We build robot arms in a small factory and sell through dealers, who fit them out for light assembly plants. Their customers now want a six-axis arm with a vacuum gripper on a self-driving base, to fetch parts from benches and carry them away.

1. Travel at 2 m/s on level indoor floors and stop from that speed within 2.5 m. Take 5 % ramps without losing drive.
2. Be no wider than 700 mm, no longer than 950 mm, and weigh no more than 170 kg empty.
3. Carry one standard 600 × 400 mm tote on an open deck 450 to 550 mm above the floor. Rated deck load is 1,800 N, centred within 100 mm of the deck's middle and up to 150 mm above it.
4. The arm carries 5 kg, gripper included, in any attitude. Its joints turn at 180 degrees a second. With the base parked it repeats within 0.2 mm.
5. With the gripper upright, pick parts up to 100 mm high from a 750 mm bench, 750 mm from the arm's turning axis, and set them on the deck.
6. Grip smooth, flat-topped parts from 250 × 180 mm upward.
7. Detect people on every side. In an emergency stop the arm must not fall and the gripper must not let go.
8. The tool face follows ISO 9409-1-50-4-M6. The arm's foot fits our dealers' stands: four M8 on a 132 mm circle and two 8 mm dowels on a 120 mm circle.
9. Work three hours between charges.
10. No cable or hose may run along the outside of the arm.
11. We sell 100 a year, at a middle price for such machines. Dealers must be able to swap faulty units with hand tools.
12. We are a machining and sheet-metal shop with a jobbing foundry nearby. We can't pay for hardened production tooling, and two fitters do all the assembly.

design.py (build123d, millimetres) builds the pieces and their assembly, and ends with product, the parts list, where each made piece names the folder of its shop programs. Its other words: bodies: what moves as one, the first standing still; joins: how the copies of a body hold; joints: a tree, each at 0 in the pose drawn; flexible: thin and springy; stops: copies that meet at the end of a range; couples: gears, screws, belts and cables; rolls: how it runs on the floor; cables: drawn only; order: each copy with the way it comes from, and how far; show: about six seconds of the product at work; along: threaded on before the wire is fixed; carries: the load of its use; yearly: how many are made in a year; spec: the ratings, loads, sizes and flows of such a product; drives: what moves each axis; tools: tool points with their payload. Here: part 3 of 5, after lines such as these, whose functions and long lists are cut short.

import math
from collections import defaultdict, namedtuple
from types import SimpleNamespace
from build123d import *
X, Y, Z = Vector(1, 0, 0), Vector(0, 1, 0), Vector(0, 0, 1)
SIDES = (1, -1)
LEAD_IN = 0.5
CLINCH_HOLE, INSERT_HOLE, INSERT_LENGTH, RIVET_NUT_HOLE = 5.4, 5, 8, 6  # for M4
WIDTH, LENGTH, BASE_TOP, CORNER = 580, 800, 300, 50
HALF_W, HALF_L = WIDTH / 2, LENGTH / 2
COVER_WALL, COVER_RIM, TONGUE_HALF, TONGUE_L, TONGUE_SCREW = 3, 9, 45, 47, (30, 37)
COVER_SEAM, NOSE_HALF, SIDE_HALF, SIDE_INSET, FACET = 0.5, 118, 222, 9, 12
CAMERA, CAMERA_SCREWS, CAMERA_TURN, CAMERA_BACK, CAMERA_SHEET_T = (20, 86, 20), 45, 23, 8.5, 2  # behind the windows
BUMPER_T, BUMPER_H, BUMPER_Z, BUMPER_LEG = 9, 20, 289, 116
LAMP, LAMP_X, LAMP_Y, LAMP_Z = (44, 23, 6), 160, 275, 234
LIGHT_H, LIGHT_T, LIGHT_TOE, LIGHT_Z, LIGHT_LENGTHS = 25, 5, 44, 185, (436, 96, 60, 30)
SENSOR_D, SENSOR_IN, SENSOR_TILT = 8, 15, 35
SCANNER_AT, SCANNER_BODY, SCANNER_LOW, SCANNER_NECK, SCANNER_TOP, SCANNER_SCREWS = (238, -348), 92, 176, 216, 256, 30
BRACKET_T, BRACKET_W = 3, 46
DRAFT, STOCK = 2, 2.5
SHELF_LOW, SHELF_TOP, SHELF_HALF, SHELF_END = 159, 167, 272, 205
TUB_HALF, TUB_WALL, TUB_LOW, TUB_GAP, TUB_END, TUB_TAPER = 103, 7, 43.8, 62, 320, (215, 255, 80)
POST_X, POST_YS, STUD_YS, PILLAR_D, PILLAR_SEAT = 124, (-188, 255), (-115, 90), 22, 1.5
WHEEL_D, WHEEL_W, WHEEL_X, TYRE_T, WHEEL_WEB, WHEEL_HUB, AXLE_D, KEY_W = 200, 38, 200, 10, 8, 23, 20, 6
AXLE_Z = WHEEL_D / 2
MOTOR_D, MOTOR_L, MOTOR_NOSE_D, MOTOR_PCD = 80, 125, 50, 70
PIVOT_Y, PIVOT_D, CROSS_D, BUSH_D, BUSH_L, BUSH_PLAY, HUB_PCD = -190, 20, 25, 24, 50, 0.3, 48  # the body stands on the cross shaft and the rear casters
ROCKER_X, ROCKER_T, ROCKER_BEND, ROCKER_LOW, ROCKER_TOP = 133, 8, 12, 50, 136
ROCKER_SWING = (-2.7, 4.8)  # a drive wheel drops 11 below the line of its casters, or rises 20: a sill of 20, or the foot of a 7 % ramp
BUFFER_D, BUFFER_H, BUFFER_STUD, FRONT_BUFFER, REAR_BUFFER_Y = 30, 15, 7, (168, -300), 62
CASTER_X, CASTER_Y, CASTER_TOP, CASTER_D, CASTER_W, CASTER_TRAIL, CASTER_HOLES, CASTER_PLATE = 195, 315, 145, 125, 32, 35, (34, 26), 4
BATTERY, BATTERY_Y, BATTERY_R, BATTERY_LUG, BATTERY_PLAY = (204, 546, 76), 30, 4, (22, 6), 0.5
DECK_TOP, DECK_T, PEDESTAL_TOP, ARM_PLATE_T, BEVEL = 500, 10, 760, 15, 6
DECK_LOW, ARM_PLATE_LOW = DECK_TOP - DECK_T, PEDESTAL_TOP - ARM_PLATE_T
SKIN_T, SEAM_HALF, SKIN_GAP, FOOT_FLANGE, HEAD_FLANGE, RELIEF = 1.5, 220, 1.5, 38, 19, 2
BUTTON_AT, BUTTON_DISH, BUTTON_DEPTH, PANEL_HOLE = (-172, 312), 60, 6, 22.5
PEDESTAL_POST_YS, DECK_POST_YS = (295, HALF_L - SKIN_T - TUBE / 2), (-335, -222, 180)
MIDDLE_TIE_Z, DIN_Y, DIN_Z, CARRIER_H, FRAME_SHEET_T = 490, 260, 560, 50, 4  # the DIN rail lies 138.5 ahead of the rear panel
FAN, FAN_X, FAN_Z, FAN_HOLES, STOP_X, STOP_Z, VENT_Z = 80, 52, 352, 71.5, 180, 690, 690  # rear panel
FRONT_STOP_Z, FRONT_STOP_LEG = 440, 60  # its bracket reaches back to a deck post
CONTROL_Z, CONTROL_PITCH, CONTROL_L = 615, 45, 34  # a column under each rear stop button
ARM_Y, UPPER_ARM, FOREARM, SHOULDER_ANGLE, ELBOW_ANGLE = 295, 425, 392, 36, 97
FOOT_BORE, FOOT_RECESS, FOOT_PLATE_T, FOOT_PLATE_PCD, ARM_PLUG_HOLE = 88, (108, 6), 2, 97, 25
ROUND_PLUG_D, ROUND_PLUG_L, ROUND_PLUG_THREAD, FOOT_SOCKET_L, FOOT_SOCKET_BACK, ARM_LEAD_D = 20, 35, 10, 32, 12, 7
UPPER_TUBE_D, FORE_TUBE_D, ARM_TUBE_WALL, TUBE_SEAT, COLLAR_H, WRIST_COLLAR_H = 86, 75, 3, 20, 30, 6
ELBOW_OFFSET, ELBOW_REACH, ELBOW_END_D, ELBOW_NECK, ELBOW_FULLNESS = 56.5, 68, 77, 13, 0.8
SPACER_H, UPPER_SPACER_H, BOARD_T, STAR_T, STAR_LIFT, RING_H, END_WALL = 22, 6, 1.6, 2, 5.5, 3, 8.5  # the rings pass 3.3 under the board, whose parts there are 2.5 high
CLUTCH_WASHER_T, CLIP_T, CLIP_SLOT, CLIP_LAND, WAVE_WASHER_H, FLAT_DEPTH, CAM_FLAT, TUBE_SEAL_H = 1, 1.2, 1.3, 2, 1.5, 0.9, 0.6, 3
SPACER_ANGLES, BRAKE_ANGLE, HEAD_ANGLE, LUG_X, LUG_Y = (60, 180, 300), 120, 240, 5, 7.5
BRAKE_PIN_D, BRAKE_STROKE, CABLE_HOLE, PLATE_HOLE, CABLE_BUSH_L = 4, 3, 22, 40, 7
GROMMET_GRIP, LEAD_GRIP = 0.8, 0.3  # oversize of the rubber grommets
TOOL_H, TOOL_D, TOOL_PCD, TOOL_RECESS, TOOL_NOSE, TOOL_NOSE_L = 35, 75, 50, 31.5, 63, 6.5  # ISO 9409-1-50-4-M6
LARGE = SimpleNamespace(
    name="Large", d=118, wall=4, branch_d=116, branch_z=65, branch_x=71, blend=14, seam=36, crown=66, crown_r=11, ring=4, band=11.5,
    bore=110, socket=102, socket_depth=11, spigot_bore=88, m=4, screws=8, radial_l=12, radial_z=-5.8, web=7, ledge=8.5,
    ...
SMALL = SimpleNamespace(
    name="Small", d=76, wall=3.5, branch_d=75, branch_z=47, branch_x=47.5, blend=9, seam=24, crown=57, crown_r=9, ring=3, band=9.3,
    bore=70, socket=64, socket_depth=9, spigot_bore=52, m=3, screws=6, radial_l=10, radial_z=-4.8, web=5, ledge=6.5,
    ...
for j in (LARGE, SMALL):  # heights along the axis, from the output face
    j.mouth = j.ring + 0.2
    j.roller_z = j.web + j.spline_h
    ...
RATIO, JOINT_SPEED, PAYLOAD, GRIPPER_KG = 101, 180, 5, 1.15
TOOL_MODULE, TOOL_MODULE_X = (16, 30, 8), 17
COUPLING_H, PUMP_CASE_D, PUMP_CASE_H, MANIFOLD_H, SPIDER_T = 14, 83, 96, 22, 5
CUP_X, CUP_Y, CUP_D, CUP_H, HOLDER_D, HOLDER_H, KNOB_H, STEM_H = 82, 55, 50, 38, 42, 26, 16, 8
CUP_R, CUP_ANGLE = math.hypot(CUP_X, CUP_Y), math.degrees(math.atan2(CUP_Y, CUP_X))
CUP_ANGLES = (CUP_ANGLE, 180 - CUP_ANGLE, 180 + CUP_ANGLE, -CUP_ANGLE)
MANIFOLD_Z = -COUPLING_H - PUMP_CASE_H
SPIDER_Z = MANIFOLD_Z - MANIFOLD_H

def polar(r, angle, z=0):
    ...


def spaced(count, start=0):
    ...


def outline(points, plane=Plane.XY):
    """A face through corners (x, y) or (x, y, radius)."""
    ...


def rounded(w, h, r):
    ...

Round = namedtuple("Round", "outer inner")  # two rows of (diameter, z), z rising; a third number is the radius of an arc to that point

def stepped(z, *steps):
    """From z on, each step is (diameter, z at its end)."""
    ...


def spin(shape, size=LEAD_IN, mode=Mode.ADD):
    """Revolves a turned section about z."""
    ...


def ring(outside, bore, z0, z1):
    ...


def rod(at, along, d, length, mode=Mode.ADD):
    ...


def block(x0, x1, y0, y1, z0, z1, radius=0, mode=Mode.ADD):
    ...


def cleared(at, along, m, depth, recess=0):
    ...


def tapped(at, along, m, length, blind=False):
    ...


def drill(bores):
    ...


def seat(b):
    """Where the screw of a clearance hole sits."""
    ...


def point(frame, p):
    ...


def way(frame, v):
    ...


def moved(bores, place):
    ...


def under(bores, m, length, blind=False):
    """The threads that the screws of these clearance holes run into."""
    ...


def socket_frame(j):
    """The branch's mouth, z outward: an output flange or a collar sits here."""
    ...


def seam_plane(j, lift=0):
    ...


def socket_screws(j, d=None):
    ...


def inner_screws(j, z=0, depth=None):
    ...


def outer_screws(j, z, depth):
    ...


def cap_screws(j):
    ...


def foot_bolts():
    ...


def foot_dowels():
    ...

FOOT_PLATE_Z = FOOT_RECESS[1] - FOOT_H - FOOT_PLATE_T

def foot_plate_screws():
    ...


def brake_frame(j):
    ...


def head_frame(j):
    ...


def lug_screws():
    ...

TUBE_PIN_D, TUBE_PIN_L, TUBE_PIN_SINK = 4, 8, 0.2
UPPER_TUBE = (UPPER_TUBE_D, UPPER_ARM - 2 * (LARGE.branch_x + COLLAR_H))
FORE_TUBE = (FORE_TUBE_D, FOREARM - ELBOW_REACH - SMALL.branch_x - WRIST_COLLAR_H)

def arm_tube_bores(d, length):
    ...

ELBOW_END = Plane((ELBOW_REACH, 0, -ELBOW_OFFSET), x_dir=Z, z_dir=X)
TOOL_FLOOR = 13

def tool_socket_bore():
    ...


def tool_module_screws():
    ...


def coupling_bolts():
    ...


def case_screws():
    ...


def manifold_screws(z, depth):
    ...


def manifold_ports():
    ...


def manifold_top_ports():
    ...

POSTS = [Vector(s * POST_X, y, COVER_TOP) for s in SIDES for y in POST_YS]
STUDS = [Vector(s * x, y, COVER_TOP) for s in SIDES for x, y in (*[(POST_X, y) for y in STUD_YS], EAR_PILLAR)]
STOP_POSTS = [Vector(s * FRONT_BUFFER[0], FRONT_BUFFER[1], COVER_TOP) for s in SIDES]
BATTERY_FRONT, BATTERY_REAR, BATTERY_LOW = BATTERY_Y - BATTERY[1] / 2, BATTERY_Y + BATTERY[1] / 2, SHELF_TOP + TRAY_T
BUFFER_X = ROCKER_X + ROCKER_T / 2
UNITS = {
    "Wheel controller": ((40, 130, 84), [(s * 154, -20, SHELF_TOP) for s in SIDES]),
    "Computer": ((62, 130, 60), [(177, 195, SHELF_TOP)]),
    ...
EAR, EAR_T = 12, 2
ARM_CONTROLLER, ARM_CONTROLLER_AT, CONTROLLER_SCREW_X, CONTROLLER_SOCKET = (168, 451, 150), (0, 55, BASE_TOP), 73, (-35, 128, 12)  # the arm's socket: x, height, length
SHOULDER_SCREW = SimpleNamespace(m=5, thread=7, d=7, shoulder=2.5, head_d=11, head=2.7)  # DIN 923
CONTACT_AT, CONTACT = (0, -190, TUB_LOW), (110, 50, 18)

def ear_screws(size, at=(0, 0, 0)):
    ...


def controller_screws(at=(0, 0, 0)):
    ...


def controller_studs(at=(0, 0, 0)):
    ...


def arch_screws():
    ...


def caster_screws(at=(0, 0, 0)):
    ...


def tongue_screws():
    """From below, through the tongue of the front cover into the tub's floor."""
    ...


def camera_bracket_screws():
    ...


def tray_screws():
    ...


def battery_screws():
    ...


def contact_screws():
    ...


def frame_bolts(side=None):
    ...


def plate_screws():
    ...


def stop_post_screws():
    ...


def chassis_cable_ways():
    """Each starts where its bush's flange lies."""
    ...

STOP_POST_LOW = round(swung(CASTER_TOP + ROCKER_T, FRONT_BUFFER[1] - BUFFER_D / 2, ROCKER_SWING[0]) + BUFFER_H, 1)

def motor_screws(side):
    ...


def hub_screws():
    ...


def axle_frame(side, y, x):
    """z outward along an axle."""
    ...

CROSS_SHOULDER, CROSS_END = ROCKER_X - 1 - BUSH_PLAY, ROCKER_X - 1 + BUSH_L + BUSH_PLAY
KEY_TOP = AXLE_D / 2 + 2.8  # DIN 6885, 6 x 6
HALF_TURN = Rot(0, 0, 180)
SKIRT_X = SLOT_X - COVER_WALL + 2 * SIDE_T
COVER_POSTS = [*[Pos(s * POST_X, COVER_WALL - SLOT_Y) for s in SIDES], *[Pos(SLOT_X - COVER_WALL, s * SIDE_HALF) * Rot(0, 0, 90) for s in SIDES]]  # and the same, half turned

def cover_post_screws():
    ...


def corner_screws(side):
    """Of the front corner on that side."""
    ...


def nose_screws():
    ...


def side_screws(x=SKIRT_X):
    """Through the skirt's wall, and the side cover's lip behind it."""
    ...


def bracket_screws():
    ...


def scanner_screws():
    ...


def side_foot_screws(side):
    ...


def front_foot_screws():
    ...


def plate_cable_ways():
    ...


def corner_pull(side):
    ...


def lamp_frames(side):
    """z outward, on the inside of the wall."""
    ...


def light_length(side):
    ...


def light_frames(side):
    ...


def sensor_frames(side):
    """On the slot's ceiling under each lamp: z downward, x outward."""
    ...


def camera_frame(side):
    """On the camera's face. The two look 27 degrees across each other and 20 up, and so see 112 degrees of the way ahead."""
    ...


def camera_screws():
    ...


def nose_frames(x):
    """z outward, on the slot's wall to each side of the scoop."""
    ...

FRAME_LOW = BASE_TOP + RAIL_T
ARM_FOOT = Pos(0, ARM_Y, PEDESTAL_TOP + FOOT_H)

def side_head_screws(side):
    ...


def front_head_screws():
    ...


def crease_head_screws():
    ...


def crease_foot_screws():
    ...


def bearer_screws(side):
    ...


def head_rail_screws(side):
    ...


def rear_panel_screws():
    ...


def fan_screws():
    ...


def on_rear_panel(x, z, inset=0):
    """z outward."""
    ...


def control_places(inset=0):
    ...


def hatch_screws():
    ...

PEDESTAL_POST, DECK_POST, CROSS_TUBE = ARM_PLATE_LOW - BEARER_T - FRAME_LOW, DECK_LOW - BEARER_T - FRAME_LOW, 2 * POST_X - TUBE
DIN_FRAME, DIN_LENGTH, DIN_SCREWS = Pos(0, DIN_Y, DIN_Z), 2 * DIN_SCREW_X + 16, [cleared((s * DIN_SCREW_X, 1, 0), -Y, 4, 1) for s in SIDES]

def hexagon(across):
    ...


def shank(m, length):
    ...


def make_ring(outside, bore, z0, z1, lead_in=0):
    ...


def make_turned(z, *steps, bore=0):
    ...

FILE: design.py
def make_wave_washer(j):
    return make_ring(j.bearing[1] - 0.4, j.split + 1, j.shelf_z, j.shelf_z + WAVE_WASHER_H)


def clutch_spring_height(j):
    return j.washer_zs[0] - j.end_z - j.bearing[2]


def make_clutch_spring(j):
    return make_ring(j.split - 0.3, j.shaft + 0.3, j.end_z + j.bearing[2], j.washer_zs[0])


def make_circlip(j):
    with BuildPart() as clip:
        spin(ring(j.clip_d + j.shaft / 5, j.clip_d, j.clip_z, j.clip_z + CLIP_T), 0)
        block(-1.5, 1.5, 0, j.shaft, j.clip_z, j.clip_z + CLIP_T, mode=Mode.SUBTRACT)
    return clip.part


def make_stator(j):
    heads = j.stator_d - 4
    steps = stepped(j.stator_z, (heads, j.stack_z), (j.stator_d, j.stack_z + j.stack), (heads, j.stator_z + j.stator_h))
    with BuildPart() as stator:
        spin(Round(steps, stepped(j.stator_z, (j.stator_bore, j.stator_z + j.stator_h))))
    return stator.part


def make_rotor(j):
    return make_ring(j.stator_bore - 1, j.rotor_bore, j.stack_z, j.stack_z + j.stack, LEAD_IN)


def make_tube_seal(j):  # runs on the cable tube, and keeps the reducer's grease from brake and encoders
    return make_ring(j.tube_seal + 0.04, j.tube + 1.02, j.shaft_z, j.shaft_z + TUBE_SEAL_H, 0.3)


def make_motor_encoder_ring(j):  # both rings are bonded on their seats with a removable retaining compound; the track on the rim is unbroken
    return make_ring(j.ring_d, j.nose, j.ring_z, j.shaft_end, 0.3)


def make_output_encoder_ring(j):
    return make_turned(j.shaft_end, (j.tube + 2, j.shaft_end + 0.5), (j.ring_d, j.shaft_end + 0.5 + RING_H), bore=j.tube)


def lugged_body(x0, x1, height):
    block(x0, x1, -4.5, 4.5, 0, height)
    block(LUG_X - 3, LUG_X + 3, -LUG_Y - 2.6, LUG_Y + 2.6, 0, 2)
    drill(lug_screws())


BRAKE_PIN = Plane((0, 0, STAR_LIFT + STAR_T / 2), z_dir=X).location


def make_brake_solenoid():
    bore = BRAKE_PIN * make_turned(2, (BRAKE_PIN_D + 0.1, 7 - BRAKE_STROKE), (BRAKE_PIN_D + 1.1, 13))
    with BuildPart() as solenoid:
        lugged_body(2, 14, 10)
        add(bore, mode=Mode.SUBTRACT)
    return solenoid.part


def make_brake_pin():  # drawn powered, back from the star; the unit's spring drives it out
    return make_turned(0, (BRAKE_PIN_D, 7), (BRAKE_PIN_D + 1, 13))


def make_read_head():  # its nose faces both tracks
    track = LARGE.ring_z - LARGE.back_z
    with BuildPart() as head:
        lugged_body(0.5, 9, track + RING_H)
        block(-3, 0.5, -4.5, 4.5, track - 1, track + 2 * RING_H + 0.5)
    return head.part


def make_spacer(height, stud):
    with BuildPart() as spacer:
        extrude(hexagon(5), height)
        rod((0, 0, 0), -Z, 3, stud)
        rod((0, 0, height), -Z, 3, min(height - 0.5, 7), Mode.SUBTRACT)
    return spacer.part


def make_tool_module():
    (w, l, h), floor = TOOL_MODULE, TOOL_FLOOR - TOOL_H
    with BuildPart() as module:
        block(TOOL_MODULE_X - w / 2, TOOL_MODULE_X + w / 2, -l / 2, l / 2, floor, floor + h, 3)
        drill(tool_module_screws())
    return module.part


def make_cable_bush(hole):
    return make_turned(-CABLE_BUSH_L, (hole + GROMMET_GRIP, 0), (hole + 3, 2), bore=hole - 3)


def make_rivet_nut():
    d = RIVET_NUT_HOLE
    with BuildPart() as nut:
        spin(Round([(d, -11), (d, -0.5), (d + 1, 0)], stepped(-11, (4, -4), (4.6, 0))), 0)
    return nut.part


def make_vacuum_cup():
    d, h = CUP_D, CUP_H
    outer = [(d, -h), (d, 3 - h), (d - 8, 7 - h), (d, 12 - h), (d, 17 - h), (24, 25 - h), (17, -2), (17, 0)]
    inner = [(d - 3, -h), (d - 13, 7 - h), (d - 5, 15 - h), (8, 24 - h), (8, 0)]
    with BuildPart() as cup:
        spin(Round(outer, inner), 0)
    return cup.part


def make_cup_stem():
    with BuildPart() as stem:
        barb = [(7.6, -STEM_H - 12), (10, -STEM_H - 8)]
        spin(Round(barb + stepped(-STEM_H - 8, (8.3, -STEM_H), (13, 0), (10, 8)), stepped(-STEM_H - 12, (4, 8))), 0)
        extrude(hexagon(14), -6)
        rod((0, 0, 0), -Z, 4, 6, Mode.SUBTRACT)
    return stem.part


BANJO_H = 17


def make_banjo():
    shank_l = KNOB_H + SPIDER_T + 12
    with BuildPart() as banjo:
        spin(Round(stepped(-shank_l, (10, 0), (15, BANJO_H)), stepped(-shank_l, (0, BANJO_H))), 0)
        rod((0, 0, BANJO_H - 6), -X, 10, 15)
        rod((0, 0, -shank_l), Z, 4, shank_l + BANJO_H - 5, Mode.SUBTRACT)
        rod((0, 0, BANJO_H - 6), -X, 3, 15, Mode.SUBTRACT)
    return banjo.part


def make_cartridge(m, stud, d, height, bore):
    """A pump, valve or sensor that screws into its port."""
    with BuildPart() as unit:
        spin(Round(stepped(-stud, (m, 0), (d, height)), stepped(-stud, (bore, height / 2), (0, height))), 0)
    return unit.part


def make_unit(size):
    w, l, h = size
    with BuildPart() as unit:
        block(-w / 2, w / 2, -l / 2, l / 2, 0, h, 3)
        block(-w / 2 + 4, w / 2 - 4, -l / 2 - EAR, l / 2 + EAR, 0, EAR_T)
        for y in (-l / 4, l / 4):  # keyed sockets
            block(-w / 3, w / 3, y - 5, y + 5, h, h + 6)
        drill(ear_screws(size))
    return unit.part


def make_arm_controller():
    (w, l, h), (x, z, length), slot = ARM_CONTROLLER, CONTROLLER_SOCKET, SHOULDER_SCREW.d / 2 + 0.3
    with BuildPart() as unit:
        block(-w / 2, w / 2, -l / 2, l / 2, 0, h, 3)
        block(-w / 2 + 4, w / 2 - 4, -l / 2 - EAR, l / 2 + EAR, 0, EAR_T)
        block(-14, 62, l / 2, l / 2 + 6, z - 5, z + 5)  # keyed sockets
        rod((x, l / 2, z), Y, ROUND_PLUG_D, length)
        for b in controller_studs():
            block(b.at.X - slot, b.at.X + slot, -l, b.at.Y + slot, 0, EAR_T, mode=Mode.SUBTRACT)
        drill(controller_screws())
    return unit.part


def make_shoulder_screw():
    s = SHOULDER_SCREW
    top = s.shoulder + s.head
    with BuildPart() as screw:
        spin(Round([*shank(s.m, s.thread), (s.m, 0), *stepped(0, (s.d, s.shoulder), (s.head_d, top))], stepped(-s.thread, (0, top))), 0)
        block(-0.6, 0.6, -s.head_d, s.head_d, top - 1.3, top, mode=Mode.SUBTRACT)
    return screw.part


def make_foot_socket():
    return make_turned(-FOOT_SOCKET_BACK, (22, 0), (29, 2), (ROUND_PLUG_D, FOOT_SOCKET_L))


def make_round_plug():  # z = 0 at the socket's mouth; its ring screws over the socket
    d, ring_l = ROUND_PLUG_D, ROUND_PLUG_THREAD
    with BuildPart() as plug:
        spin(Round(stepped(-ring_l, (d + 8, 4), (d, ROUND_PLUG_L)), stepped(-ring_l, (d, 0), (0, ROUND_PLUG_L))))
    return plug.part


def make_battery():
    (w, _, h), (lug_l, lug_t), low = BATTERY, BATTERY_LUG, BATTERY_LOW
    with BuildPart() as battery:
        block(-w / 2, w / 2, BATTERY_FRONT, BATTERY_REAR, low, low + h)
        fillet(battery.edges(), BATTERY_R)
        block(BATTERY_R - w / 2, w / 2 - BATTERY_R, BATTERY_REAR - 10, BATTERY_REAR + lug_l, low, low + lug_t)
        block(-25, 25, BATTERY_REAR - 40, BATTERY_REAR - 20, low + h, low + h + 8)  # its socket
        block(-55, 55, BATTERY_REAR - 10, BATTERY_REAR + 28, low + 40, low + 52, 8)  # its handle
        block(-45, 45, BATTERY_REAR, BATTERY_REAR + 20, low + 40, low + 52, 4, Mode.SUBTRACT)
        drill(battery_screws())
    return battery.part


def make_charging_contacts():
    (w, l, h), (x, y, z) = CONTACT, CONTACT_AT
    with BuildPart() as contacts:
        block(-w / 2, w / 2, y - l / 2, y + l / 2, z - h, z, 4)
        for s in SIDES:
            block(s * 21 - 14, s * 21 + 14, y - 20, y + 20, z - h - 1, z - h)
        drill(contact_screws())
    return contacts.part


WHEEL_Z = WHEEL_X - WHEEL_W / 2 - ROCKER_X  # along the gearmotor, from its flange


def gearmotor_threads():
    return [tapped(polar(MOTOR_PCD / 2, a), -Z, 6, 14)._replace(d=6) for a in spaced(4, 45)]


def make_gearmotor_case():
    with BuildPart() as case:
        spin(Round(stepped(-MOTOR_L, (62, 25 - MOTOR_L), (76, -45), (MOTOR_D, 0), (MOTOR_NOSE_D, 20)), stepped(-MOTOR_L, (0, -20), (25.1, 20))), 1)
        drill(gearmotor_threads())
    return case.part


def make_gearmotor_shaft():
    shoulder, end = WHEEL_Z - WHEEL_HUB, WHEEL_Z + WHEEL_WEB - 0.5
    with BuildPart() as shaft:
        spin(Round(stepped(-19.9, (25, shoulder), (AXLE_D - 0.02, end)), stepped(-19.9, (0, end - 20), (8, end))), 0)
        block(AXLE_D / 2 - 3.5, KEY_TOP - 0.3, 0.02 - KEY_W / 2, KEY_W / 2 - 0.02, shoulder + 3, end - 3)
    return shaft.part


def make_tyre():
    with BuildPart() as tyre:
        spin(Round([(WHEEL_D - 6, 0), (WHEEL_D, 5), (WHEEL_D, WHEEL_W - 5), (WHEEL_D - 6, WHEEL_W)], stepped(0, (WHEEL_D - 2 * TYRE_T, WHEEL_W))), 0)
    return tyre.part


CASTER_AXLE = Vector(0, CASTER_TRAIL, CASTER_D / 2 - CASTER_TOP)


def make_caster_plate():
    with BuildPart() as plate:
        block(-41.5, 41.5, -36, 36, -CASTER_PLATE, 0, 8)
        rod((0, 0, -CASTER_PLATE), -Z, 64, 4)
        rod((0, 0, -CASTER_PLATE), -Z, 16, 12)
        rod((0, 0, -CASTER_PLATE - 12), -Z, 26, 2)
        drill(caster_screws())
    return plate.part


def make_caster_fork():
    half, y, z = CASTER_W / 2 + 2, CASTER_AXLE.Y, CASTER_AXLE.Z
    leg = [(-28, -15), (24, -15), (y + 14, z + 4), (y + 9, z - 13, 8), (y - 10, z - 13, 8), (-28, z + 38)]
    with BuildPart() as fork:
        rod((0, 0, -CASTER_PLATE - 4.1), -Z, 64, 7.8)
        for s in SIDES:
            extrude(outline(leg, Plane.YZ.offset(s * half)), 3, dir=s * X)
            rod(CASTER_AXLE + X * s * (half + 3), s * X, 14, 3)
        rod(CASTER_AXLE - X * half, X, 12, 2 * half)
        block(-13, 13, -34, -28, z + 9, -13)  # the foot guard, on its stem
        block(-24, 24, -54, -30, z - 28.5, z + 13.5, 3)
        rod((0, 0, 0), -Z, 16.1, 16, Mode.SUBTRACT)
    return fork.part


def make_caster_wheel():
    w, d = CASTER_W / 2, CASTER_D
    with BuildPart() as wheel:
        with BuildSketch(Plane.XZ):
            add(outline([(6.05, -w), (18, -w), (22, 6 - w), (d / 2 - 18, 6 - w), (d / 2 - 14, -w), (d / 2, -w, 11), (d / 2, w, 11), (d / 2 - 14, w), (d / 2 - 18, w - 6), (22, w - 6), (18, w), (6.05, w)]))
        revolve(axis=Axis.Z)
    return wheel.part


def scanner_threads():
    return [b._replace(d=5) for b in under(moved(scanner_screws(), Pos(-SCANNER_AT[0], -SCANNER_AT[1])), 5, 10)]


def make_scanner():  # hangs upside down, so that its hood is in the slot
    half = SCANNER_BODY / 2
    with BuildPart() as scanner:
        block(-half, half, -half, half, SCANNER_NECK, SCANNER_TOP, 40)
        spin(Round([(80, SCANNER_LOW), (84, SCANNER_LOW + 3), (84, SCANNER_LOW + 8), (68, SCANNER_NECK - 6), (68, SCANNER_NECK)], stepped(SCANNER_LOW, (0, SCANNER_NECK))), 0)
        drill(scanner_threads())
    return scanner.part


def camera_threads():
    return [b._replace(d=3) for b in under(camera_screws(), 3, 7)]


def make_camera():
    w, l, h = CAMERA
    with BuildPart() as camera:
        extrude(rounded(w, l, 9), -h)
        drill(camera_threads())
    return camera.part


def make_lamp():
    w, h, r = LAMP
    with BuildPart() as lamp:
        extrude(rounded(w + 4, h + 4, r + 2), -2)
        extrude(rounded(w, h, r), COVER_WALL + 1.5)
        for s in SIDES:  # barbs
            extrude(outline([(s * h / 2, COVER_WALL + 0.1), (s * (h / 2 + 0.6), COVER_WALL + 0.1), (s * h / 2, COVER_WALL + 1.5)], Plane.YZ), 5, both=True)
    return lamp.part


def make_proximity_sensor():  # its lens looks down and outward, past the lower band, at the floor beside the vehicle
    d = SENSOR_D
    with BuildPart() as sensor:
        spin(Round([(d, -9), (d, -6), (d + 1.1, -COVER_WALL - 0.1), *stepped(-COVER_WALL - 0.1, (d, 0), (d + 3, 1), (d, 7))], stepped(-9, (0, 7))), 0)
        split(bisect_by=Plane((0, 0, 4.5), z_dir=Z.rotate(Axis.Y, SENSOR_TILT)), keep=Keep.BOTTOM)
    return sensor.part


def make_light_bar(length):
    with BuildPart() as bar:
        low = -LIGHT_H / 2
        section = [(low, 0), (-low, 0), (-low, LIGHT_T), (low + 8, LIGHT_T + 6), (low + 2, LIGHT_TOE), (low, LIGHT_TOE)]
        extrude(outline(section, Plane.YZ), length / 2, both=True)
    return bar.part

def make_shaft_collar():
    with BuildPart() as collar:
        spin(ring(40, CROSS_D, 0, 14))
        rod((0, 0, 7), X, 8, 25, Mode.SUBTRACT)
    return collar.part


def make_set_screw(m, length):
    with BuildPart() as screw:
        spin(Round([(0.6 * m, -length), (m, 0.2 * m - length), (m, 0)], stepped(-length, (0, 0))), 0)
        extrude(hexagon(m / 2), -m / 2, mode=Mode.SUBTRACT)
    return screw.part


def make_din_rail():  # EN 60715, 35 x 7.5
    hat = [(0, 13.5), (6.5, 13.5), (6.5, 17.5), (7.5, 17.5), (7.5, 12.5), (1, 12.5)]
    with BuildPart() as rail:
        extrude(outline([*hat, *[(y, -z) for y, z in reversed(hat)]], Plane.YZ), DIN_LENGTH / 2, both=True)
        drill(DIN_SCREWS)
    return rail.part


Device = namedtuple("Device", "width height depth xs")  # depth: from the rail's base
DIN_DEVICES = {"Arm contactor": Device(45, 84, 72, (-58, -11)), "Stop relay": Device(22.5, 99, 126, (25,)), "Network switch": Device(40, 84, 70, (59,))}
TERMINAL_Y, TERMINAL_STEP = 56, 14


def make_din_device(size):
    half, rise = size.width / 2, size.height / 2
    with BuildPart() as device:
        block(-half, half, 5, size.depth, -rise, rise)
        block(-half, half, 5, 7.5, -15.5, 15.5, mode=Mode.SUBTRACT)
        block(-half, half, 6.5, 7.5, -17.5, 17.5, mode=Mode.SUBTRACT)
        for low in (-rise, rise - TERMINAL_STEP):
            block(-half, half, TERMINAL_Y, size.depth, low, low + TERMINAL_STEP, mode=Mode.SUBTRACT)
    return device.part


def fan_threads():
    return [tapped((sx * FAN_HOLES / 2, sy * FAN_HOLES / 2, 0), -Z, 4, 25)._replace(d=4) for sx in SIDES for sy in SIDES]


def make_fan():
    with BuildPart() as fan:
        block(-FAN / 2, FAN / 2, -FAN / 2, FAN / 2, -25, 0, 4)
        spin(ring(FAN - 4, 32, -25, 0), 0, Mode.SUBTRACT)
        for a in spaced(7):
            rod(polar(14, a, -12), polar(1, a + 15), 5, 26)
        drill(fan_threads())
    return fan.part


def make_stop_button():
    with BuildPart() as button:
        spin(Round([*stepped(-42, (20, -12), (22, 0), (30, 8), (18, 14)), (40, 16), (40, 22), (28, 27)], stepped(-42, (0, 27))), 0)
    return button.part


def make_control(height):
    """A button, switch, socket, sounder or antenna for a hole of 22."""
    return make_turned(-CONTROL_L, (20, -14), (22, 0), (29, 2), (22, height))


def make_panel_nut():
    with BuildPart() as nut:
        extrude(hexagon(26), -4)
        rod((0, 0, 0), -Z, 22, 4, Mode.SUBTRACT)
    return nut.part


# ---------------------------------------------------------------- Where each copy sits, and how it gets there

PLACES, BODIES = defaultdict(list), defaultdict(list, base=[])
JOINS, JOINTS, COUPLES, DRIVES, STOPS, CABLES = [], [], [], [], [], []
HERE = Location()


def row(v):
    return [round(c, 4) + 0.0 for c in v]


def put(piece, body, *places):
    """Notes copies of a piece, and gives their names."""
    first = len(PLACES[piece])
    PLACES[piece] += places or [HERE]
    names = [f"{piece}-{k + 1}" for k in range(first, len(PLACES[piece]))]
    BODIES[body] += names
    return names


def step(names, source=None, travel=0):
    return {"put": names, **({"from": row(source), "travel": travel} if source else {})}


def group(name, steps, source=None, travel=0):
    return [{"group": name, "steps": steps}, step([f"@{name}"], source, travel)]


def screw_in(piece, body, bores, frame=HERE, travel=60):
    """A screw in each clearance hole: one step for those that come the same way."""
    ways = defaultdict(list)
    for b in bores:
        ways[tuple(row(way(frame, -b.along)))] += put(piece, body, frame * seat(b))
    return [step(names, source, travel) for source, names in ways.items()]


def join(names, others, how):
    JOINS.extend([a, b, how] for a, b in zip(names, others * len(names) if len(others) == 1 else others))


def hinge(name, on, moves, at, axis, **more):
    JOINTS.append({"name": name, "type": "hinge", "on": on, "moves": moves, "at": row(at), "axis": row(axis), **more})


def cable(d, finish, *through):
    CABLES.append({"d": d, "finish": finish, "through": [[body, row(at), row(Vector(along).normalized())] for body, at, along in through]})


ACROSS = -X
UPPER_WAY, FORE_WAY = Z.rotate(Axis.X, SHOULDER_ANGLE), Z.rotate(Axis.X, SHOULDER_ANGLE + ELBOW_ANGLE)
SHOULDER_AT = ARM_FOOT.position + Z * LARGE.branch_z + ACROSS * LARGE.branch_x
ELBOW_AT = SHOULDER_AT + UPPER_WAY * UPPER_ARM
WRIST_1_AT = ELBOW_AT + FORE_WAY * FOREARM + ACROSS * (SMALL.branch_z - ELBOW_OFFSET)
WRIST_2_AT = WRIST_1_AT + ACROSS * SMALL.branch_x - Y * SMALL.branch_z
WRIST_3_AT = WRIST_2_AT - Y * SMALL.branch_x - Z * SMALL.branch_z
HOUSINGS = [Plane(at, x_dir=branch, z_dir=axis).location for at, branch, axis in (
    (ARM_FOOT.position, ACROSS, Z), (SHOULDER_AT, UPPER_WAY, ACROSS), (ELBOW_AT, -UPPER_WAY, ACROSS),
    (WRIST_1_AT, -FORE_WAY, -ACROSS), (WRIST_2_AT, -ACROSS, Y), (WRIST_3_AT, Y, Z))]
SIZES = [LARGE] * 3 + [SMALL] * 3
SOCKETS = [frame * socket_frame(j) for frame, j in zip(HOUSINGS, SIZES)]
OUTPUTS = [ARM_FOOT, SOCKETS[0], Plane(ELBOW_AT, x_dir=FORE_WAY, z_dir=ACROSS).location, SOCKETS[4], SOCKETS[5], Pos(WRIST_3_AT)]
TOOL_FACE = OUTPUTS[5] * Pos(0, 0, -TOOL_H)
AXES = ["base", "shoulder", "elbow", "wrist 1", "wrist 2", "wrist 3"]
LINKS = ["base", "shoulder link", "upper arm", "forearm", "wrist 1 link", "wrist 2 link", "tool"]
POSE = [0, SHOULDER_ANGLE, ELBOW_ANGLE, 90 - SHOULDER_ANGLE - ELBOW_ANGLE, 0, 0]


def joint_bodies(k):
    """The links that carry housing and output: base and shoulder joints travel with the outer link."""
    return (LINKS[k + 1], LINKS[k]) if k < 2 else (LINKS[k], LINKS[k + 1])


def build_joint(k):
    j, frame, out_frame, axis = SIZES[k], HOUSINGS[k], OUTPUTS[k], AXES[k]
    (fixed, out), turning, clutch = joint_bodies(k), f"{axis} rotor", f"{axis} clutch"
    up, reach = way(frame, Z), 2 * j.d
    part = lambda piece, body, at=frame: put(f"{j.name} {piece}", body, at)
    bearing = lambda piece, z, inner, outer: (part(f"{piece} inner ring", inner, frame * Pos(0, 0, z)), part(f"{piece} outer ring", outer, frame * Pos(0, 0, z)))
    housing, can, stator, plate, seal = (part(piece, fixed) for piece in ("housing", "motor can", "stator", "bearing plate", "shaft seal"))
    shaft, rotor, cam, motor_ring = (part(piece, turning) for piece in ("rotor shaft", "rotor", "wave generator", "motor encoder ring"))
    spring, clip = (part(piece, turning) for piece in ("clutch spring", "circlip"))
    washers = [part("clutch washer", turning, frame * Pos(0, 0, z)) for z in j.washer_zs]
    linings = [part("clutch lining", clutch, frame * Pos(0, 0, z)) for z in j.lining_zs]
    star, gasket = part("brake star", clutch), part("cap gasket", fixed, frame * seam_plane(j).location)
    front, rear = (bearing("rotor bearing", z, turning, fixed) for z in (j.can_z - j.bearing[2], j.end_z))
    third = bearing("tube bearing", j.shaft_end - j.tube_bearing[2], out, turning)
    hat = part("flexspline", fixed)
    gear = hat + cam + part("crossed roller outer ring", fixed) + part("crossed roller inner ring", out, out_frame) + part("circular spline", out, out_frame)
    flange = part("output flange", out, out_frame) if k else put("Foot", out, out_frame)
    tube, slide = (part(piece, out, out_frame) for piece in ("cable tube", "seam ring"))
    output_ring, tube_seal = part("output encoder ring", out), part("tube seal", turning)
    spacers = lambda piece, z: put(piece, fixed, *[frame * Pos(polar(j.spacer_r, a, z)) for a in SPACER_ANGLES])
    for a, b, how in ((stator, can, "glue"), (rotor, shaft, "glue"), (cam, shaft, "press"), (seal, plate, "press"), (tube, flange, "glue"), (tube_seal, shaft, "press"),
                      (front[0], shaft, "press"), (rear[0], shaft, "press"), (third[0], tube, "press"), (rear[1], can, "glue"), (clip, shaft, "snap"), (gasket, housing, "glue"),
                      (motor_ring, shaft, "glue"), (output_ring, tube, "glue"), (sum(linings, []), star, "glue")):
        join(a, b, how)
    steps = [step(housing), step(can, -up, reach), step(stator, -up, reach),
             *group(f"{axis} rotor", [step(shaft), step(tube_seal, -up, reach), step(rotor, up, reach), step(sum(front, []), -up, reach), step(sum(rear, []), up, reach)], -up, reach),
             step(part("wave washer", fixed), -up, reach), step(plate, -up, reach), step(seal, -up, reach), step(gear, -up, reach),
             *screw_in(f"Cap screw M{j.m}x{j.outer_l}", fixed, outer_screws(j, j.roller_z + 1, 0), frame, reach),
             *group(f"{axis} output", [step(flange), step(tube, up, reach), step(slide, up, reach)], -up, reach),
             *screw_in(f"Cap screw M{j.m}x{j.inner_l}", out, inner_screws(j), out_frame),
             *[step(names, up, reach) for names in (sum(third, []), spring, washers[0])],
             *group(f"{axis} star", [step(star), step(linings[0], -up, 10), step(linings[1], up, 10)], up, reach),
             *[step(names, up, reach) for names in (washers[1], clip, motor_ring, output_ring)]]
    brake, head, latch = frame * brake_frame(j), frame * head_frame(j), f"{axis} brake"
    solenoid = put("Brake solenoid", fixed, brake) + put("Brake pin", latch, brake * BRAKE_PIN)
    bush = put("Large lead bush" if j is LARGE else "Lead bush", fixed, frame * Pos(j.lead_r, 0, j.back_z))
    join(bush, can, "press")
    steps.append(step(bush, up, reach))
    for unit, place in ((solenoid, brake), (put("Encoder read head", fixed, head), head)):
        steps += [step(unit, up, reach), *screw_in("Cap screw M2.5x6", fixed, lug_screws(), place, reach)]
    steps += [step(spacers("Board spacer", j.back_z), up, reach), step(part("drive board", fixed, frame * Pos(0, 0, j.board_z)), up, reach),
              step(spacers("Cap spacer", j.board_z + BOARD_T), up, reach), step(gasket, up, reach), step(part("cap", fixed), up, reach), *screw_in("Cap screw M3x8", fixed, cap_screws(j), frame)]
    sense = -1 if 0 < k < 3 else 1  # shoulder, elbow and wrist 1 all count about +x
    hinge(axis, LINKS[k], LINKS[k + 1], frame.position, up * sense, range=[-360 - POSE[k], 360 - POSE[k]])
    hinge(turning, fixed, turning, frame.position, up * sense)
    hinge(clutch, turning, clutch, frame.position, up * sense, holds_by=washers[0] + linings[0])
    JOINTS.append({"name": latch, "type": "slide", "on": fixed, "moves": latch, "at": row((brake * BRAKE_PIN).position), "axis": row(way(brake, -X)), "range": [0, BRAKE_STROKE],
                   "holds_by": solenoid})  # the unit's coil holds the pin back, and its spring holds it out
    STOPS.extend({"joint": latch, "at": at, "between": solenoid} for at in (0, BRAKE_STROKE))
    COUPLES.append({"follows": turning, "drive": axis, "ratio": -RATIO if k < 2 else RATIO, "between": cam + (hat if k < 2 else gear[-1:]), "unit": True})
    DRIVES.append({"joint": axis, "by": stator + rotor, "rated": j.rated, "peak": j.peak, "speed": JOINT_SPEED, "brake": True})
    return steps


def couple_socket(j, body, frame):
    """The ring of radial screws at a socket, and the band over them."""
    return [*screw_in(f"Sunk screw M{j.m}x{j.radial_l}", body, socket_screws(j), frame, 25), {"put": put(f"{j.name} seam band", body, frame), "in_place": "opened"}]


def build_tube(name, body, frame, d, length):
    """The tube's step, and what bonds and pins each of its ends to a spigot."""
    tube, holes = put(name, body, frame), arm_tube_bores(d, length)

    def bond(end, spigot):
        ends = holes[2 * end:2 * end + 2]
        pins = put("Dowel 4x8", body, *[frame * Plane(b.at + b.along * TUBE_PIN_SINK, z_dir=b.along).location for b in ends])
        join(tube, spigot, "glue"), join(pins, spigot, "press")
        return [step([pin], way(frame, -b.along), 25) for pin, b in zip(pins, ends)]

    return step(tube, way(frame, Z), 60), bond


def build_collar(name, j, body, frame):
    return [step(put(name, body, frame)), step(put(f"{j.name} seam ring", body, frame), way(frame, -Z), 40)]


def build_gripper():
    f, body = TOOL_FACE, "tool"
    at = lambda piece, place=HERE: put(piece, body, f * place)
    ports = manifold_top_ports()
    manifold = [step(at("Manifold")), *[step(at(piece, Pos(b.at)), Z, 100) for piece, b in zip(("Vacuum pump", "Release valve", "Vacuum sensor"), ports)],
                *[step(at("Hose fitting", seat(b)), -b.along, 30) for b in manifold_ports()]]
    spider, arms = [step(at("Spider"))], [Rot(0, 0, a) * Pos(CUP_R, 0, SPIDER_Z) for a in CUP_ANGLES]
    on_arms = lambda piece, z: put(piece, body, *[f * arm * Pos(0, 0, z) for arm in arms])
    low = -SPIDER_T - HOLDER_H
    stems, cups = on_arms("Cup stem", low), on_arms("Vacuum cup", low - STEM_H)
    spider += [step(on_arms("Holder knob", 0), Z, 40), step(on_arms("Banjo fitting", KNOB_H), Z, 60), step(on_arms("Cup holder", -SPIDER_T), -Z, 40), step(stems, -Z, 30), step(cups, -Z, 30)]
    case, pin = at("Pump case"), at("Dowel 6x12", Pos(polar(TOOL_PCD / 2, 90, -6)))
    nuts = put("Insert M4", body, *[f * seat(b) for b in manifold_screws(MANIFOLD_Z, 0)])
    join(cups, stems, "press"), join(nuts, case, "press"), join(pin, ["Tool flange-1"], "press")
    for arm in arms:
        cable(6, "black plastic", (body, point(f * arm, (PUMP_CASE_D / 2 + 11 - CUP_R, 0, MANIFOLD_H - 11)), way(arm, X)), (body, point(f * arm, (-15, 0, KNOB_H + BANJO_H - 6)), way(arm, X)))
    return [step(pin, -Z, 30), step(at("Coupling"), -Z, 40), *screw_in("Cap screw M6x16", body, coupling_bolts(), f),
            *group("pump case", [step(case), step(nuts, -Z, 30)], -Z, 40), *screw_in("Cap screw M4x20", body, case_screws(), f, 120),
            *group("manifold", manifold, -Z, 120), *group("spider", spider, -Z, 80), *screw_in("Cap screw M4x35", body, manifold_screws(SPIDER_Z - SPIDER_T, 0), f, 100)]


def build_tool_flange():
    frame = OUTPUTS[5]
    return [step(put("Tool flange", "tool", frame)), step(put("Tool module", "tool", frame), Z, 40), *screw_in("Cap screw M2.5x6", "tool", tool_module_screws(), frame)]


FOOT_SOCKET = ARM_FOOT * Plane(Z * FOOT_PLATE_Z, z_dir=-Z).location
ARM_PLUGS = [FOOT_SOCKET * Pos(0, 0, FOOT_SOCKET_L),
             Plane(Vector(ARM_CONTROLLER_AT) + Vector(CONTROLLER_SOCKET[0], ARM_CONTROLLER[1] / 2 + CONTROLLER_SOCKET[2], CONTROLLER_SOCKET[1]), z_dir=Y).location]


def build_foot_plate():
    steps = [step(put("Foot plate", "base", ARM_FOOT)), step(put("Foot socket", "base", FOOT_SOCKET), -Z, 20), step(put("Panel nut", "base", FOOT_SOCKET * Pos(0, 0, -FOOT_PLATE_T)), Z, 20)]
    return [*group("foot plate", steps, -Z, 30), *screw_in("Cap screw M3x8", "base", foot_plate_screws(), ARM_FOOT)]


def build_arm():
    joints = [build_joint(k) for k in range(6)]
    fit = lambda k, source: group(f"{AXES[k]} joint", joints[k], source, 60)
    foot = next(n for n, s in enumerate(joints[0]) if s.get("group") == "base output")  # the foot goes on after the screws under the branch
    steps = [*joints[0][:foot], *fit(1, ACROSS), *couple_socket(LARGE, LINKS[1], SOCKETS[0]), *joints[0][foot:], *build_foot_plate()]
    body = LINKS[2]
    tube, bond = build_tube("Upper arm tube", body, SOCKETS[1] * Pos(0, 0, COLLAR_H), *UPPER_TUBE)
    first, second = (build_collar("Upper arm collar", LARGE, body, socket) for socket in SOCKETS[1:3])
    steps += [*group("shoulder collar", first, UPPER_WAY, 40), *couple_socket(LARGE, body, SOCKETS[1]), tube, *bond(0, first[0]["put"]),
              *group("elbow collar", second, UPPER_WAY, 40), *bond(1, second[0]["put"]), *fit(2, UPPER_WAY), *couple_socket(LARGE, body, SOCKETS[2])]
    body = LINKS[3]
    tube, bond = build_tube("Forearm tube", body, OUTPUTS[2] * ELBOW_END.location, *FORE_TUBE)
    elbow, collar = put("Elbow", body, OUTPUTS[2]), build_collar("Wrist collar", SMALL, body, SOCKETS[3])
    steps += [step(elbow, -ACROSS, 40), *couple_socket(LARGE, body, OUTPUTS[2]), tube, *bond(0, elbow),
              *group("wrist collar", collar, FORE_WAY, 40), *bond(1, collar[0]["put"]), *fit(3, FORE_WAY), *couple_socket(SMALL, body, SOCKETS[3]),
              *fit(4, ACROSS), *couple_socket(SMALL, LINKS[4], SOCKETS[4]), *fit(5, -Y), *couple_socket(SMALL, LINKS[5], SOCKETS[5]),
              *group("tool flange", build_tool_flange(), -Z, 40), *screw_in(f"Sunk screw M3x{SMALL.radial_l}", "tool", socket_screws(SMALL, TOOL_D), OUTPUTS[5], 25),
              step(put("Tool socket", "tool", OUTPUTS[5] * seat(tool_socket_bore())), -X, 25)]
    return steps


def build_caster(name, body, at, screw):
    swivel, wheel = f"{name} swivel", f"{name} wheel"
    hinge(swivel, body, swivel, at, Z), hinge(wheel, swivel, wheel, at + CASTER_AXLE, X)
    parts = put("Caster plate", body, Pos(at)) + put("Caster fork", swivel, Pos(at)) + put("Caster wheel", wheel, Pos(at + CASTER_AXLE) * Rot(0, 90, 0))
    ROLLING.append([wheel, parts[2]])
    return [step(parts, -Z, 170), *screw_in(screw, body, caster_screws(at), travel=170)]


def build_rocker(side, name, front_buffer):
    body, turning, out = f"{name} rocker", f"{name} wheel", side * X
    motor, pivot = axle_frame(side, 0, ROCKER_X), axle_frame(side, PIVOT_Y, ROCKER_X)
    rim = motor * Pos(0, 0, WHEEL_Z)
    rocker, hub, bush = put(f"{name.title()} rocker", body), put("Pivot hub", body, pivot), put("Pivot bush", body, pivot * Pos(0, 0, -1))
    gearmotor = put("Gearmotor case", body, motor) + put("Gearmotor shaft", turning, motor)
    wheel, tyre = put("Wheel", turning, rim), put("Tyre", turning, rim)
    join(bush, hub, "press"), join(tyre, wheel, "glue")
    rear_buffer = put("Rocker buffer", "base", Pos(side * BUFFER_X, REAR_BUFFER_Y, SHELF_LOW))
    hinge(body, "base", body, pivot.position, X, range=list(ROCKER_SWING), holds_by="load")  # the floor moves it
    hinge(turning, body, turning, motor.position, X)
    STOPS.extend({"joint": body, "at": at, "between": [rocker[0], buffer]} for at, buffer in zip(ROCKER_SWING, [front_buffer, *rear_buffer]))
    DRIVES.append({"joint": turning, "by": gearmotor, "rated": 18, "peak": 50, "speed": 1150, "brake": True})
    ROLLING.append([turning, tyre[0]])
    end = lambda owner, place: [step(put("End washer", owner, place), out, 60), step(put("Cap screw M8x16", owner, place * Pos(0, 0, 2)), out, 60)]
    steps = [step(rocker), step(hub, out, 30), step(bush, out, 70), *screw_in("Cap screw M6x14", body, hub_screws(), pivot), step(gearmotor, -out, 90),
             *screw_in("Cap screw M6x20", body, motor_screws(side)), *build_caster(f"front {name} caster", body, Vector(side * CASTER_X, -CASTER_Y, CASTER_TOP), "Cap screw M8x12")]
    return [step(rear_buffer, -Z, 30), *group(body, steps, out, 300), *end("base", pivot * Pos(0, 0, CROSS_END - ROCKER_X))], [
        {"group": turning, "steps": [step(wheel), step(tyre, out, 50)]}, {"put": [f"@{turning}"], "from": row(out), "travel": 140}, *end(turning, rim * Pos(0, 0, WHEEL_WEB))]


def mount_unit(piece, size, at):
    return [step(put(piece, "base", Pos(at)), Z, 270), *screw_in("Cap screw M4x8", "base", ear_screws(size, at), travel=270)]


def line_holes(owner, holes):
    """A cable bush in each."""
    bushes = [put(f"Cable bush {b.d}", "base", seat(b)) for b in holes]
    join(sum(bushes, []), owner, "press")
    return [step(bush, -b.along, 20) for bush, b in zip(bushes, holes)]


def build_chassis():
    shaft = put("Cross shaft", "base", axle_frame(1, PIVOT_Y, 0))
    inner_wall = TUB_HALF - TUB_WALL - (SHELF_TOP - AXLE_Z + 20) * math.tan(math.radians(DRAFT))
    collars = put("Shaft collar", "base", *[Plane((s * (inner_wall - 14), PIVOT_Y, AXLE_Z), x_dir=Z, z_dir=s * X).location for s in SIDES])
    grubs = put("Set screw M8x8", "base", *[Plane((s * (inner_wall - 7), PIVOT_Y, AXLE_Z + (CROSS_D - 0.03) / 2 + 8), z_dir=Z).location for s in SIDES])
    units = [s for piece, (size, places) in UNITS.items() for at in places for s in mount_unit(piece, size, at)]
    pillars = [step(put("Pillar", "base", *[Pos(p.X, p.Y) for p in POSTS + STUDS]), Z, 50),
               *screw_in("Cap screw M8x20", "base", [cleared((p.X, p.Y, SHELF_LOW), Z, 8, 0) for p in POSTS + STUDS], travel=150)]
    chassis = put("Chassis", "base")
    steps = [step(chassis), *line_holes(chassis, chassis_cable_ways()), *pillars, *units, step(collars, Z, 240), step(shaft, X, 480), step(grubs, Z, 200)]
    for side, name, buffer in zip(SIDES, ("right", "left"), FRONT_BUFFERS):
        rocker, wheel = build_rocker(side, name, buffer)
        steps += rocker + wheel + build_caster(f"rear {name} caster", "base", Vector(side * CASTER_X, CASTER_Y, CASTER_TOP), "Cap screw M8x16")
    for frame in (HERE, HALF_TURN):
        steps += [step(put("Wheel arch", "base", frame), Z, 140), *screw_in("Button screw M4x12", "base", arch_screws(), frame, 140)]
    steps += [step(put("Charging contacts", "base"), -Z, 20), *screw_in("Cap screw M4x12", "base", contact_screws(), travel=20)]
    cameras = [step(put("Camera bracket", "base"))]
    for frame in map(camera_frame, SIDES):
        cameras += [step(put("Depth camera", "base", frame), way(frame, Z), 30), *screw_in("Cap screw M3x8", "base", camera_screws(), frame)]
    steps += [*group("cameras", cameras, -Y, 60), *screw_in("Button screw M4x8", "base", camera_bracket_screws())]
    return steps + [step(put("Battery shelf", "base"), Z, 150), *screw_in("Sunk screw M4x10", "base", tray_screws(), travel=150),
                    step(put("Battery", "base"), Y, 640), *screw_in("Cap screw M6x16", "base", battery_screws(), travel=150)]


def clinch(sheet, screws, frame=HERE, t=SKIN_T):
    nuts = put("Clinch nut M4", "base", *[frame * Plane(b.at + b.along * (b.depth + t), z_dir=b.along).location for b in screws])
    join(nuts, sheet, "press")
    return step(nuts, way(frame, screws[0].along), 6)


def build_corner(side, frame, name):
    cover = put("Scanner corner cover" if side > 0 else "Plain corner cover", "base", frame)
    bumper = put("Bumper", "base", frame * Pos(side * (HALF_W - CORNER), CORNER - HALF_L, BUMPER_Z) * Rot(0, 0, 0 if side > 0 else -90))
    out = way(frame, corner_pull(side))
    steps = [step(cover), step(bumper, out, 40)]
    join(bumper, cover, "glue")
    for lamp_at, sensor_at in zip(lamp_frames(side), sensor_frames(side)):
        lamp, sensor = put("Lamp", "base", frame * lamp_at), put("Proximity sensor", "base", frame * sensor_at)
        join(lamp + sensor, cover, "snap")
        steps += [step(lamp, way(frame * lamp_at, -Z), 90), {"put": sensor, "path": [row(way(frame * sensor_at, Z * 12)), row(way(frame * sensor_at, X * 40))]}]
    bars = [(put(f"Light bar {light_length(side)}", "base", frame * place), way(frame * place, Z)) for place in light_frames(side)]
    join([names[0] for names, _ in bars], cover, "glue")
    return [*group(name, steps, out, 260), *screw_in("Button screw M4x12", "base", corner_screws(side), frame, 80), *[step(names, source, 80) for names, source in bars]]


def build_covers():
    """Every cover comes off from outside, by the screws in the slot."""
    top = put("Top plate", "base")
    plate = [step(top), *line_holes(top, plate_cable_ways()), step(put("Stop post", "base", *[Pos(p.X, p.Y) for p in STOP_POSTS]), -Z, 20),
             *screw_in("Sunk screw M8x20", "base", stop_post_screws()), step(FRONT_BUFFERS, -Z, 30)]
    covers = []
    for frame, end, flank in ((HERE, "front", "right"), (HALF_TURN, "rear", "left")):
        out, ahead = way(frame, X), way(frame, -Y)
        plate += [step(put("Cover post", "base", *[frame * place for place in COVER_POSTS]), -Z, 20),
                  *screw_in("Sunk screw M5x16", "base", [b for place in COVER_POSTS for b in moved(cover_post_screws(), place)], frame)]
        bracket = put("Scanner bracket", "base", frame)
        scanner = [step(bracket), clinch(bracket, bracket_screws(), frame, BRACKET_T), step(put("Scanner", "base", frame * Pos(*SCANNER_AT)), -Z, 20), *screw_in("Cap screw M5x10", "base", scanner_screws(), frame)]
        plate += [*group(f"{end} scanner", scanner, -Z, 20), *screw_in("Sunk screw M4x12", "base", bracket_screws(), frame)]
        skirt, bar = put("Skirt", "base", frame), put(f"Light bar {LIGHT_LENGTHS[0]}", "base", frame * Plane((SKIRT_X, 0, LIGHT_Z), x_dir=Y, z_dir=X).location)
        join(bar, skirt, "glue")
        nose = put(f"{end.title()} cover", "base", frame)
        nose_bars = put(f"Light bar {LIGHT_LENGTHS[3]}", "base", *[frame * place for place in nose_frames(NOSE_HALF - 2 - LIGHT_LENGTHS[3] / 2)])
        join(nose_bars, nose, "glue")
        covers += [step(put("Side cover", "base", frame), out, 80), *group(f"{flank} skirt", [step(skirt), step(bar, out, 70)], out, 90), *screw_in("Button screw M4x12", "base", side_screws(), frame, 80),
                   *build_corner(1, frame, f"{end} scanner corner"), *build_corner(-1, frame, f"{end} plain corner"),
                   step(nose, ahead, 130), *screw_in("Button screw M4x12", "base", nose_screws(), frame, 80), step(nose_bars, ahead, 80),
                   *screw_in("Button screw M4x8", "base", tongue_screws(), frame, 25)]
    return [*group("top plate", plate, Z, 140), *screw_in("Sunk screw M8x20", "base", plate_screws()), *covers]


def build_frame():
    steps, posts = [], {}
    for side in SIDES:
        at = lambda piece, y=0, z=0: put(piece, "base", Pos(side * POST_X, y, z))
        rail = at("Base rail")
        short = [name for y in DECK_POST_YS for name in at("Deck post", y, FRAME_LOW)]
        front, rear = (at(piece, y, FRAME_LOW) for piece, y in zip(("Front pedestal post", "Rear pedestal post"), PEDESTAL_POST_YS))
        bearer, head = at("Deck bearer"), at("Head rail")
        bracket = put("Stop bracket", "base", Pos(0, 0, STOP_Z) * Rot(0, 90 - 90 * side, 0))
        for legs, bar in ((short + front + rear, rail), (short + front, bearer), (front + rear, head), (rear, bracket)):  # MIG fillet welds
            join(legs, bar, "weld")
        posts[side] = short[:1] + front + rear
        steps.append([step(rail), step(short + front + rear, Z, 20), step(bearer + head, Z, 20), step(bracket, side * X, 20)])
    ties = put("Cross tube", "base", *[Plane((-CROSS_TUBE / 2, y, z), x_dir=Y, z_dir=X).location for y, z in
                                       ((DECK_POST_YS[0], DECK_LOW - 50), (PEDESTAL_POST_YS[0], MIDDLE_TIE_Z), (PEDESTAL_POST_YS[1], ARM_PLATE_LOW - 105))])
    carrier = put("Rail carrier", "base")
    for legs in posts.values():
        join(ties + carrier, legs + legs[1:2], "weld")
    nuts = put("Rivet nut M4", "base", *[seat(b._replace(at=b.at + b.along * b.depth)) for b in rear_panel_screws()])
    join(nuts, [posts[side][2] for side in SIDES for _ in range(3)], "crimp")
    front_bracket = put("Front stop bracket", "base", Pos(0, 0, FRONT_STOP_Z) * Rot(180, 0, 0))
    join(front_bracket, posts[1][:1], "weld")
    return [*steps[0], step(front_bracket, X, 20), step(ties + carrier, -X, 20), *group("left frame side", steps[1], -X, 20), step(nuts, Y, 20)]


def build_cabinet():
    rail = put("DIN rail", "base", DIN_FRAME)
    devices = [name for piece, size in DIN_DEVICES.items() for name in put(piece, "base", *[DIN_FRAME * Pos(x, 0, 0) for x in size.xs])]
    join(devices, rail, "clamp")
    steps = [step(put("Shoulder screw M5", "base", *[seat(b) for b in controller_studs(ARM_CONTROLLER_AT)]), Z, 30),
             {"group": "frame", "steps": build_frame()}, step(["@frame"], Z, 170), *screw_in("Cap screw M8x30", "base", frame_bolts(), travel=230),
             step(put("Arm controller", "base", Pos(ARM_CONTROLLER_AT)), Y, 620), *screw_in("Cap screw M4x8", "base", controller_screws(ARM_CONTROLLER_AT)),
             {"group": "DIN rail", "steps": [step(rail), *[step([name], X, 260) for name in devices]]}, step(["@DIN rail"], Y, 160),
             *screw_in("Button screw M4x6", "base", DIN_SCREWS, DIN_FRAME, 160)]
    on_panel = lambda piece, x, z, inset: put(piece, "base", *[on_rear_panel(s * x, z, inset) for s in SIDES])
    steps += [step(on_panel("Legend plate", STOP_X, STOP_Z, SKIN_T), Y, 20), step(on_panel("Stop button", STOP_X, STOP_Z, 0), Y, 60),
              step(on_panel("Panel nut", STOP_X, STOP_Z, SKIN_T + FRAME_SHEET_T), -Y, 45)]
    front_stop = lambda piece, inset: put(piece, "base", Plane((STOP_X, inset - HALF_L, FRONT_STOP_Z), x_dir=X, z_dir=-Y).location)
    steps += [step(front_stop("Legend plate", SKIN_T), -Y, 20), step(front_stop("Stop button", 0), -Y, 60), step(front_stop("Panel nut", SKIN_T + FRAME_SHEET_T), Y, 45)]
    for piece, feet, heads, source in (("Right side skin", side_foot_screws(1), side_head_screws(1), X), ("Left side skin", side_foot_screws(-1), side_head_screws(-1), -X),
                                       ("Front panel", front_foot_screws(), front_head_screws(), -Y)):
        skin = put(piece, "base")
        steps += [*group(piece, [step(skin), clinch(skin, heads)], source, 90), *screw_in("Button screw M4x6", "base", feet, travel=170)]
    front, plate, button = put("Pedestal front", "base"), put("Arm plate", "base"), Pos(*BUTTON_AT, PEDESTAL_TOP - BUTTON_DEPTH)
    pins = put("Dowel 8x16", "base", *[Pos(b.at - Z * 9) for b in moved(foot_dowels(), ARM_FOOT)])
    join(pins, plate, "press")
    steps += [step(put("Deck", "base"), -Y, 740), *screw_in("Sunk screw M4x16", "base", side_head_screws(1)[:3] + side_head_screws(-1)[:3] + front_head_screws()),
              *screw_in("Sunk screw M6x18", "base", bearer_screws(1) + bearer_screws(-1)),
              *group("pedestal front", [step(front), clinch(front, crease_head_screws())], -Y, 100), *screw_in("Button screw M4x8", "base", crease_foot_screws(), travel=270),
              *group("arm plate", [step(plate), step(pins, Z, 30), step(put("Power button", "base", button), Z, 50), step(put("Panel nut", "base", Pos(*BUTTON_AT, ARM_PLATE_LOW)), -Z, 40)], Z, 50),
              *screw_in("Sunk screw M4x20", "base", side_head_screws(1)[3:] + side_head_screws(-1)[3:] + crease_head_screws()),
              *screw_in("Sunk screw M8x25", "base", head_rail_screws(1) + head_rail_screws(-1))]
    rear = put("Rear panel", "base")
    panel = [step(rear), clinch(rear, hatch_screws()), step(on_panel("Fan", FAN_X, FAN_Z, SKIN_T), -Y, 20), *screw_in("Button screw M4x12", "base", fan_screws()),
             step([name for piece, place in control_places().items() for name in put(piece, "base", place)], Y, 60), step(put("Panel nut", "base", *control_places(SKIN_T).values()), -Y, 60)]
    return steps + [*group("rear panel", panel, Y, 60), *screw_in("Button screw M4x12", "base", rear_panel_screws())]


def bolt_foot():
    return [{"put": put("Cap screw M8x20", "base", ARM_FOOT * seat(b)), "path": [row(Z * 24), row(b.at.normalized() * 150)]} for b in foot_bolts()]


def plug_arm():
    """Through the opening in the rear panel, which the hatch then shuts."""
    upper, lower = (put("Arm lead plug", "base", place) for place in ARM_PLUGS)
    return [{"put": upper, "path": [row(-Z * 22), row(Y * 130)]}, step(lower, Y, 130), step(put("Service hatch", "base"), Y, 20), *screw_in("Button screw M4x8", "base", hatch_screws())]


ROLLING, FRONT_BUFFERS = [], put("Rocker buffer", "base", *[Pos(p.X, p.Y, STOP_POST_LOW) for p in STOP_POSTS])
ORDER = [*build_chassis(), *build_covers(), *build_cabinet(), *group("arm", build_arm(), Z, 40), *bolt_foot(), *plug_arm(), *build_gripper()]
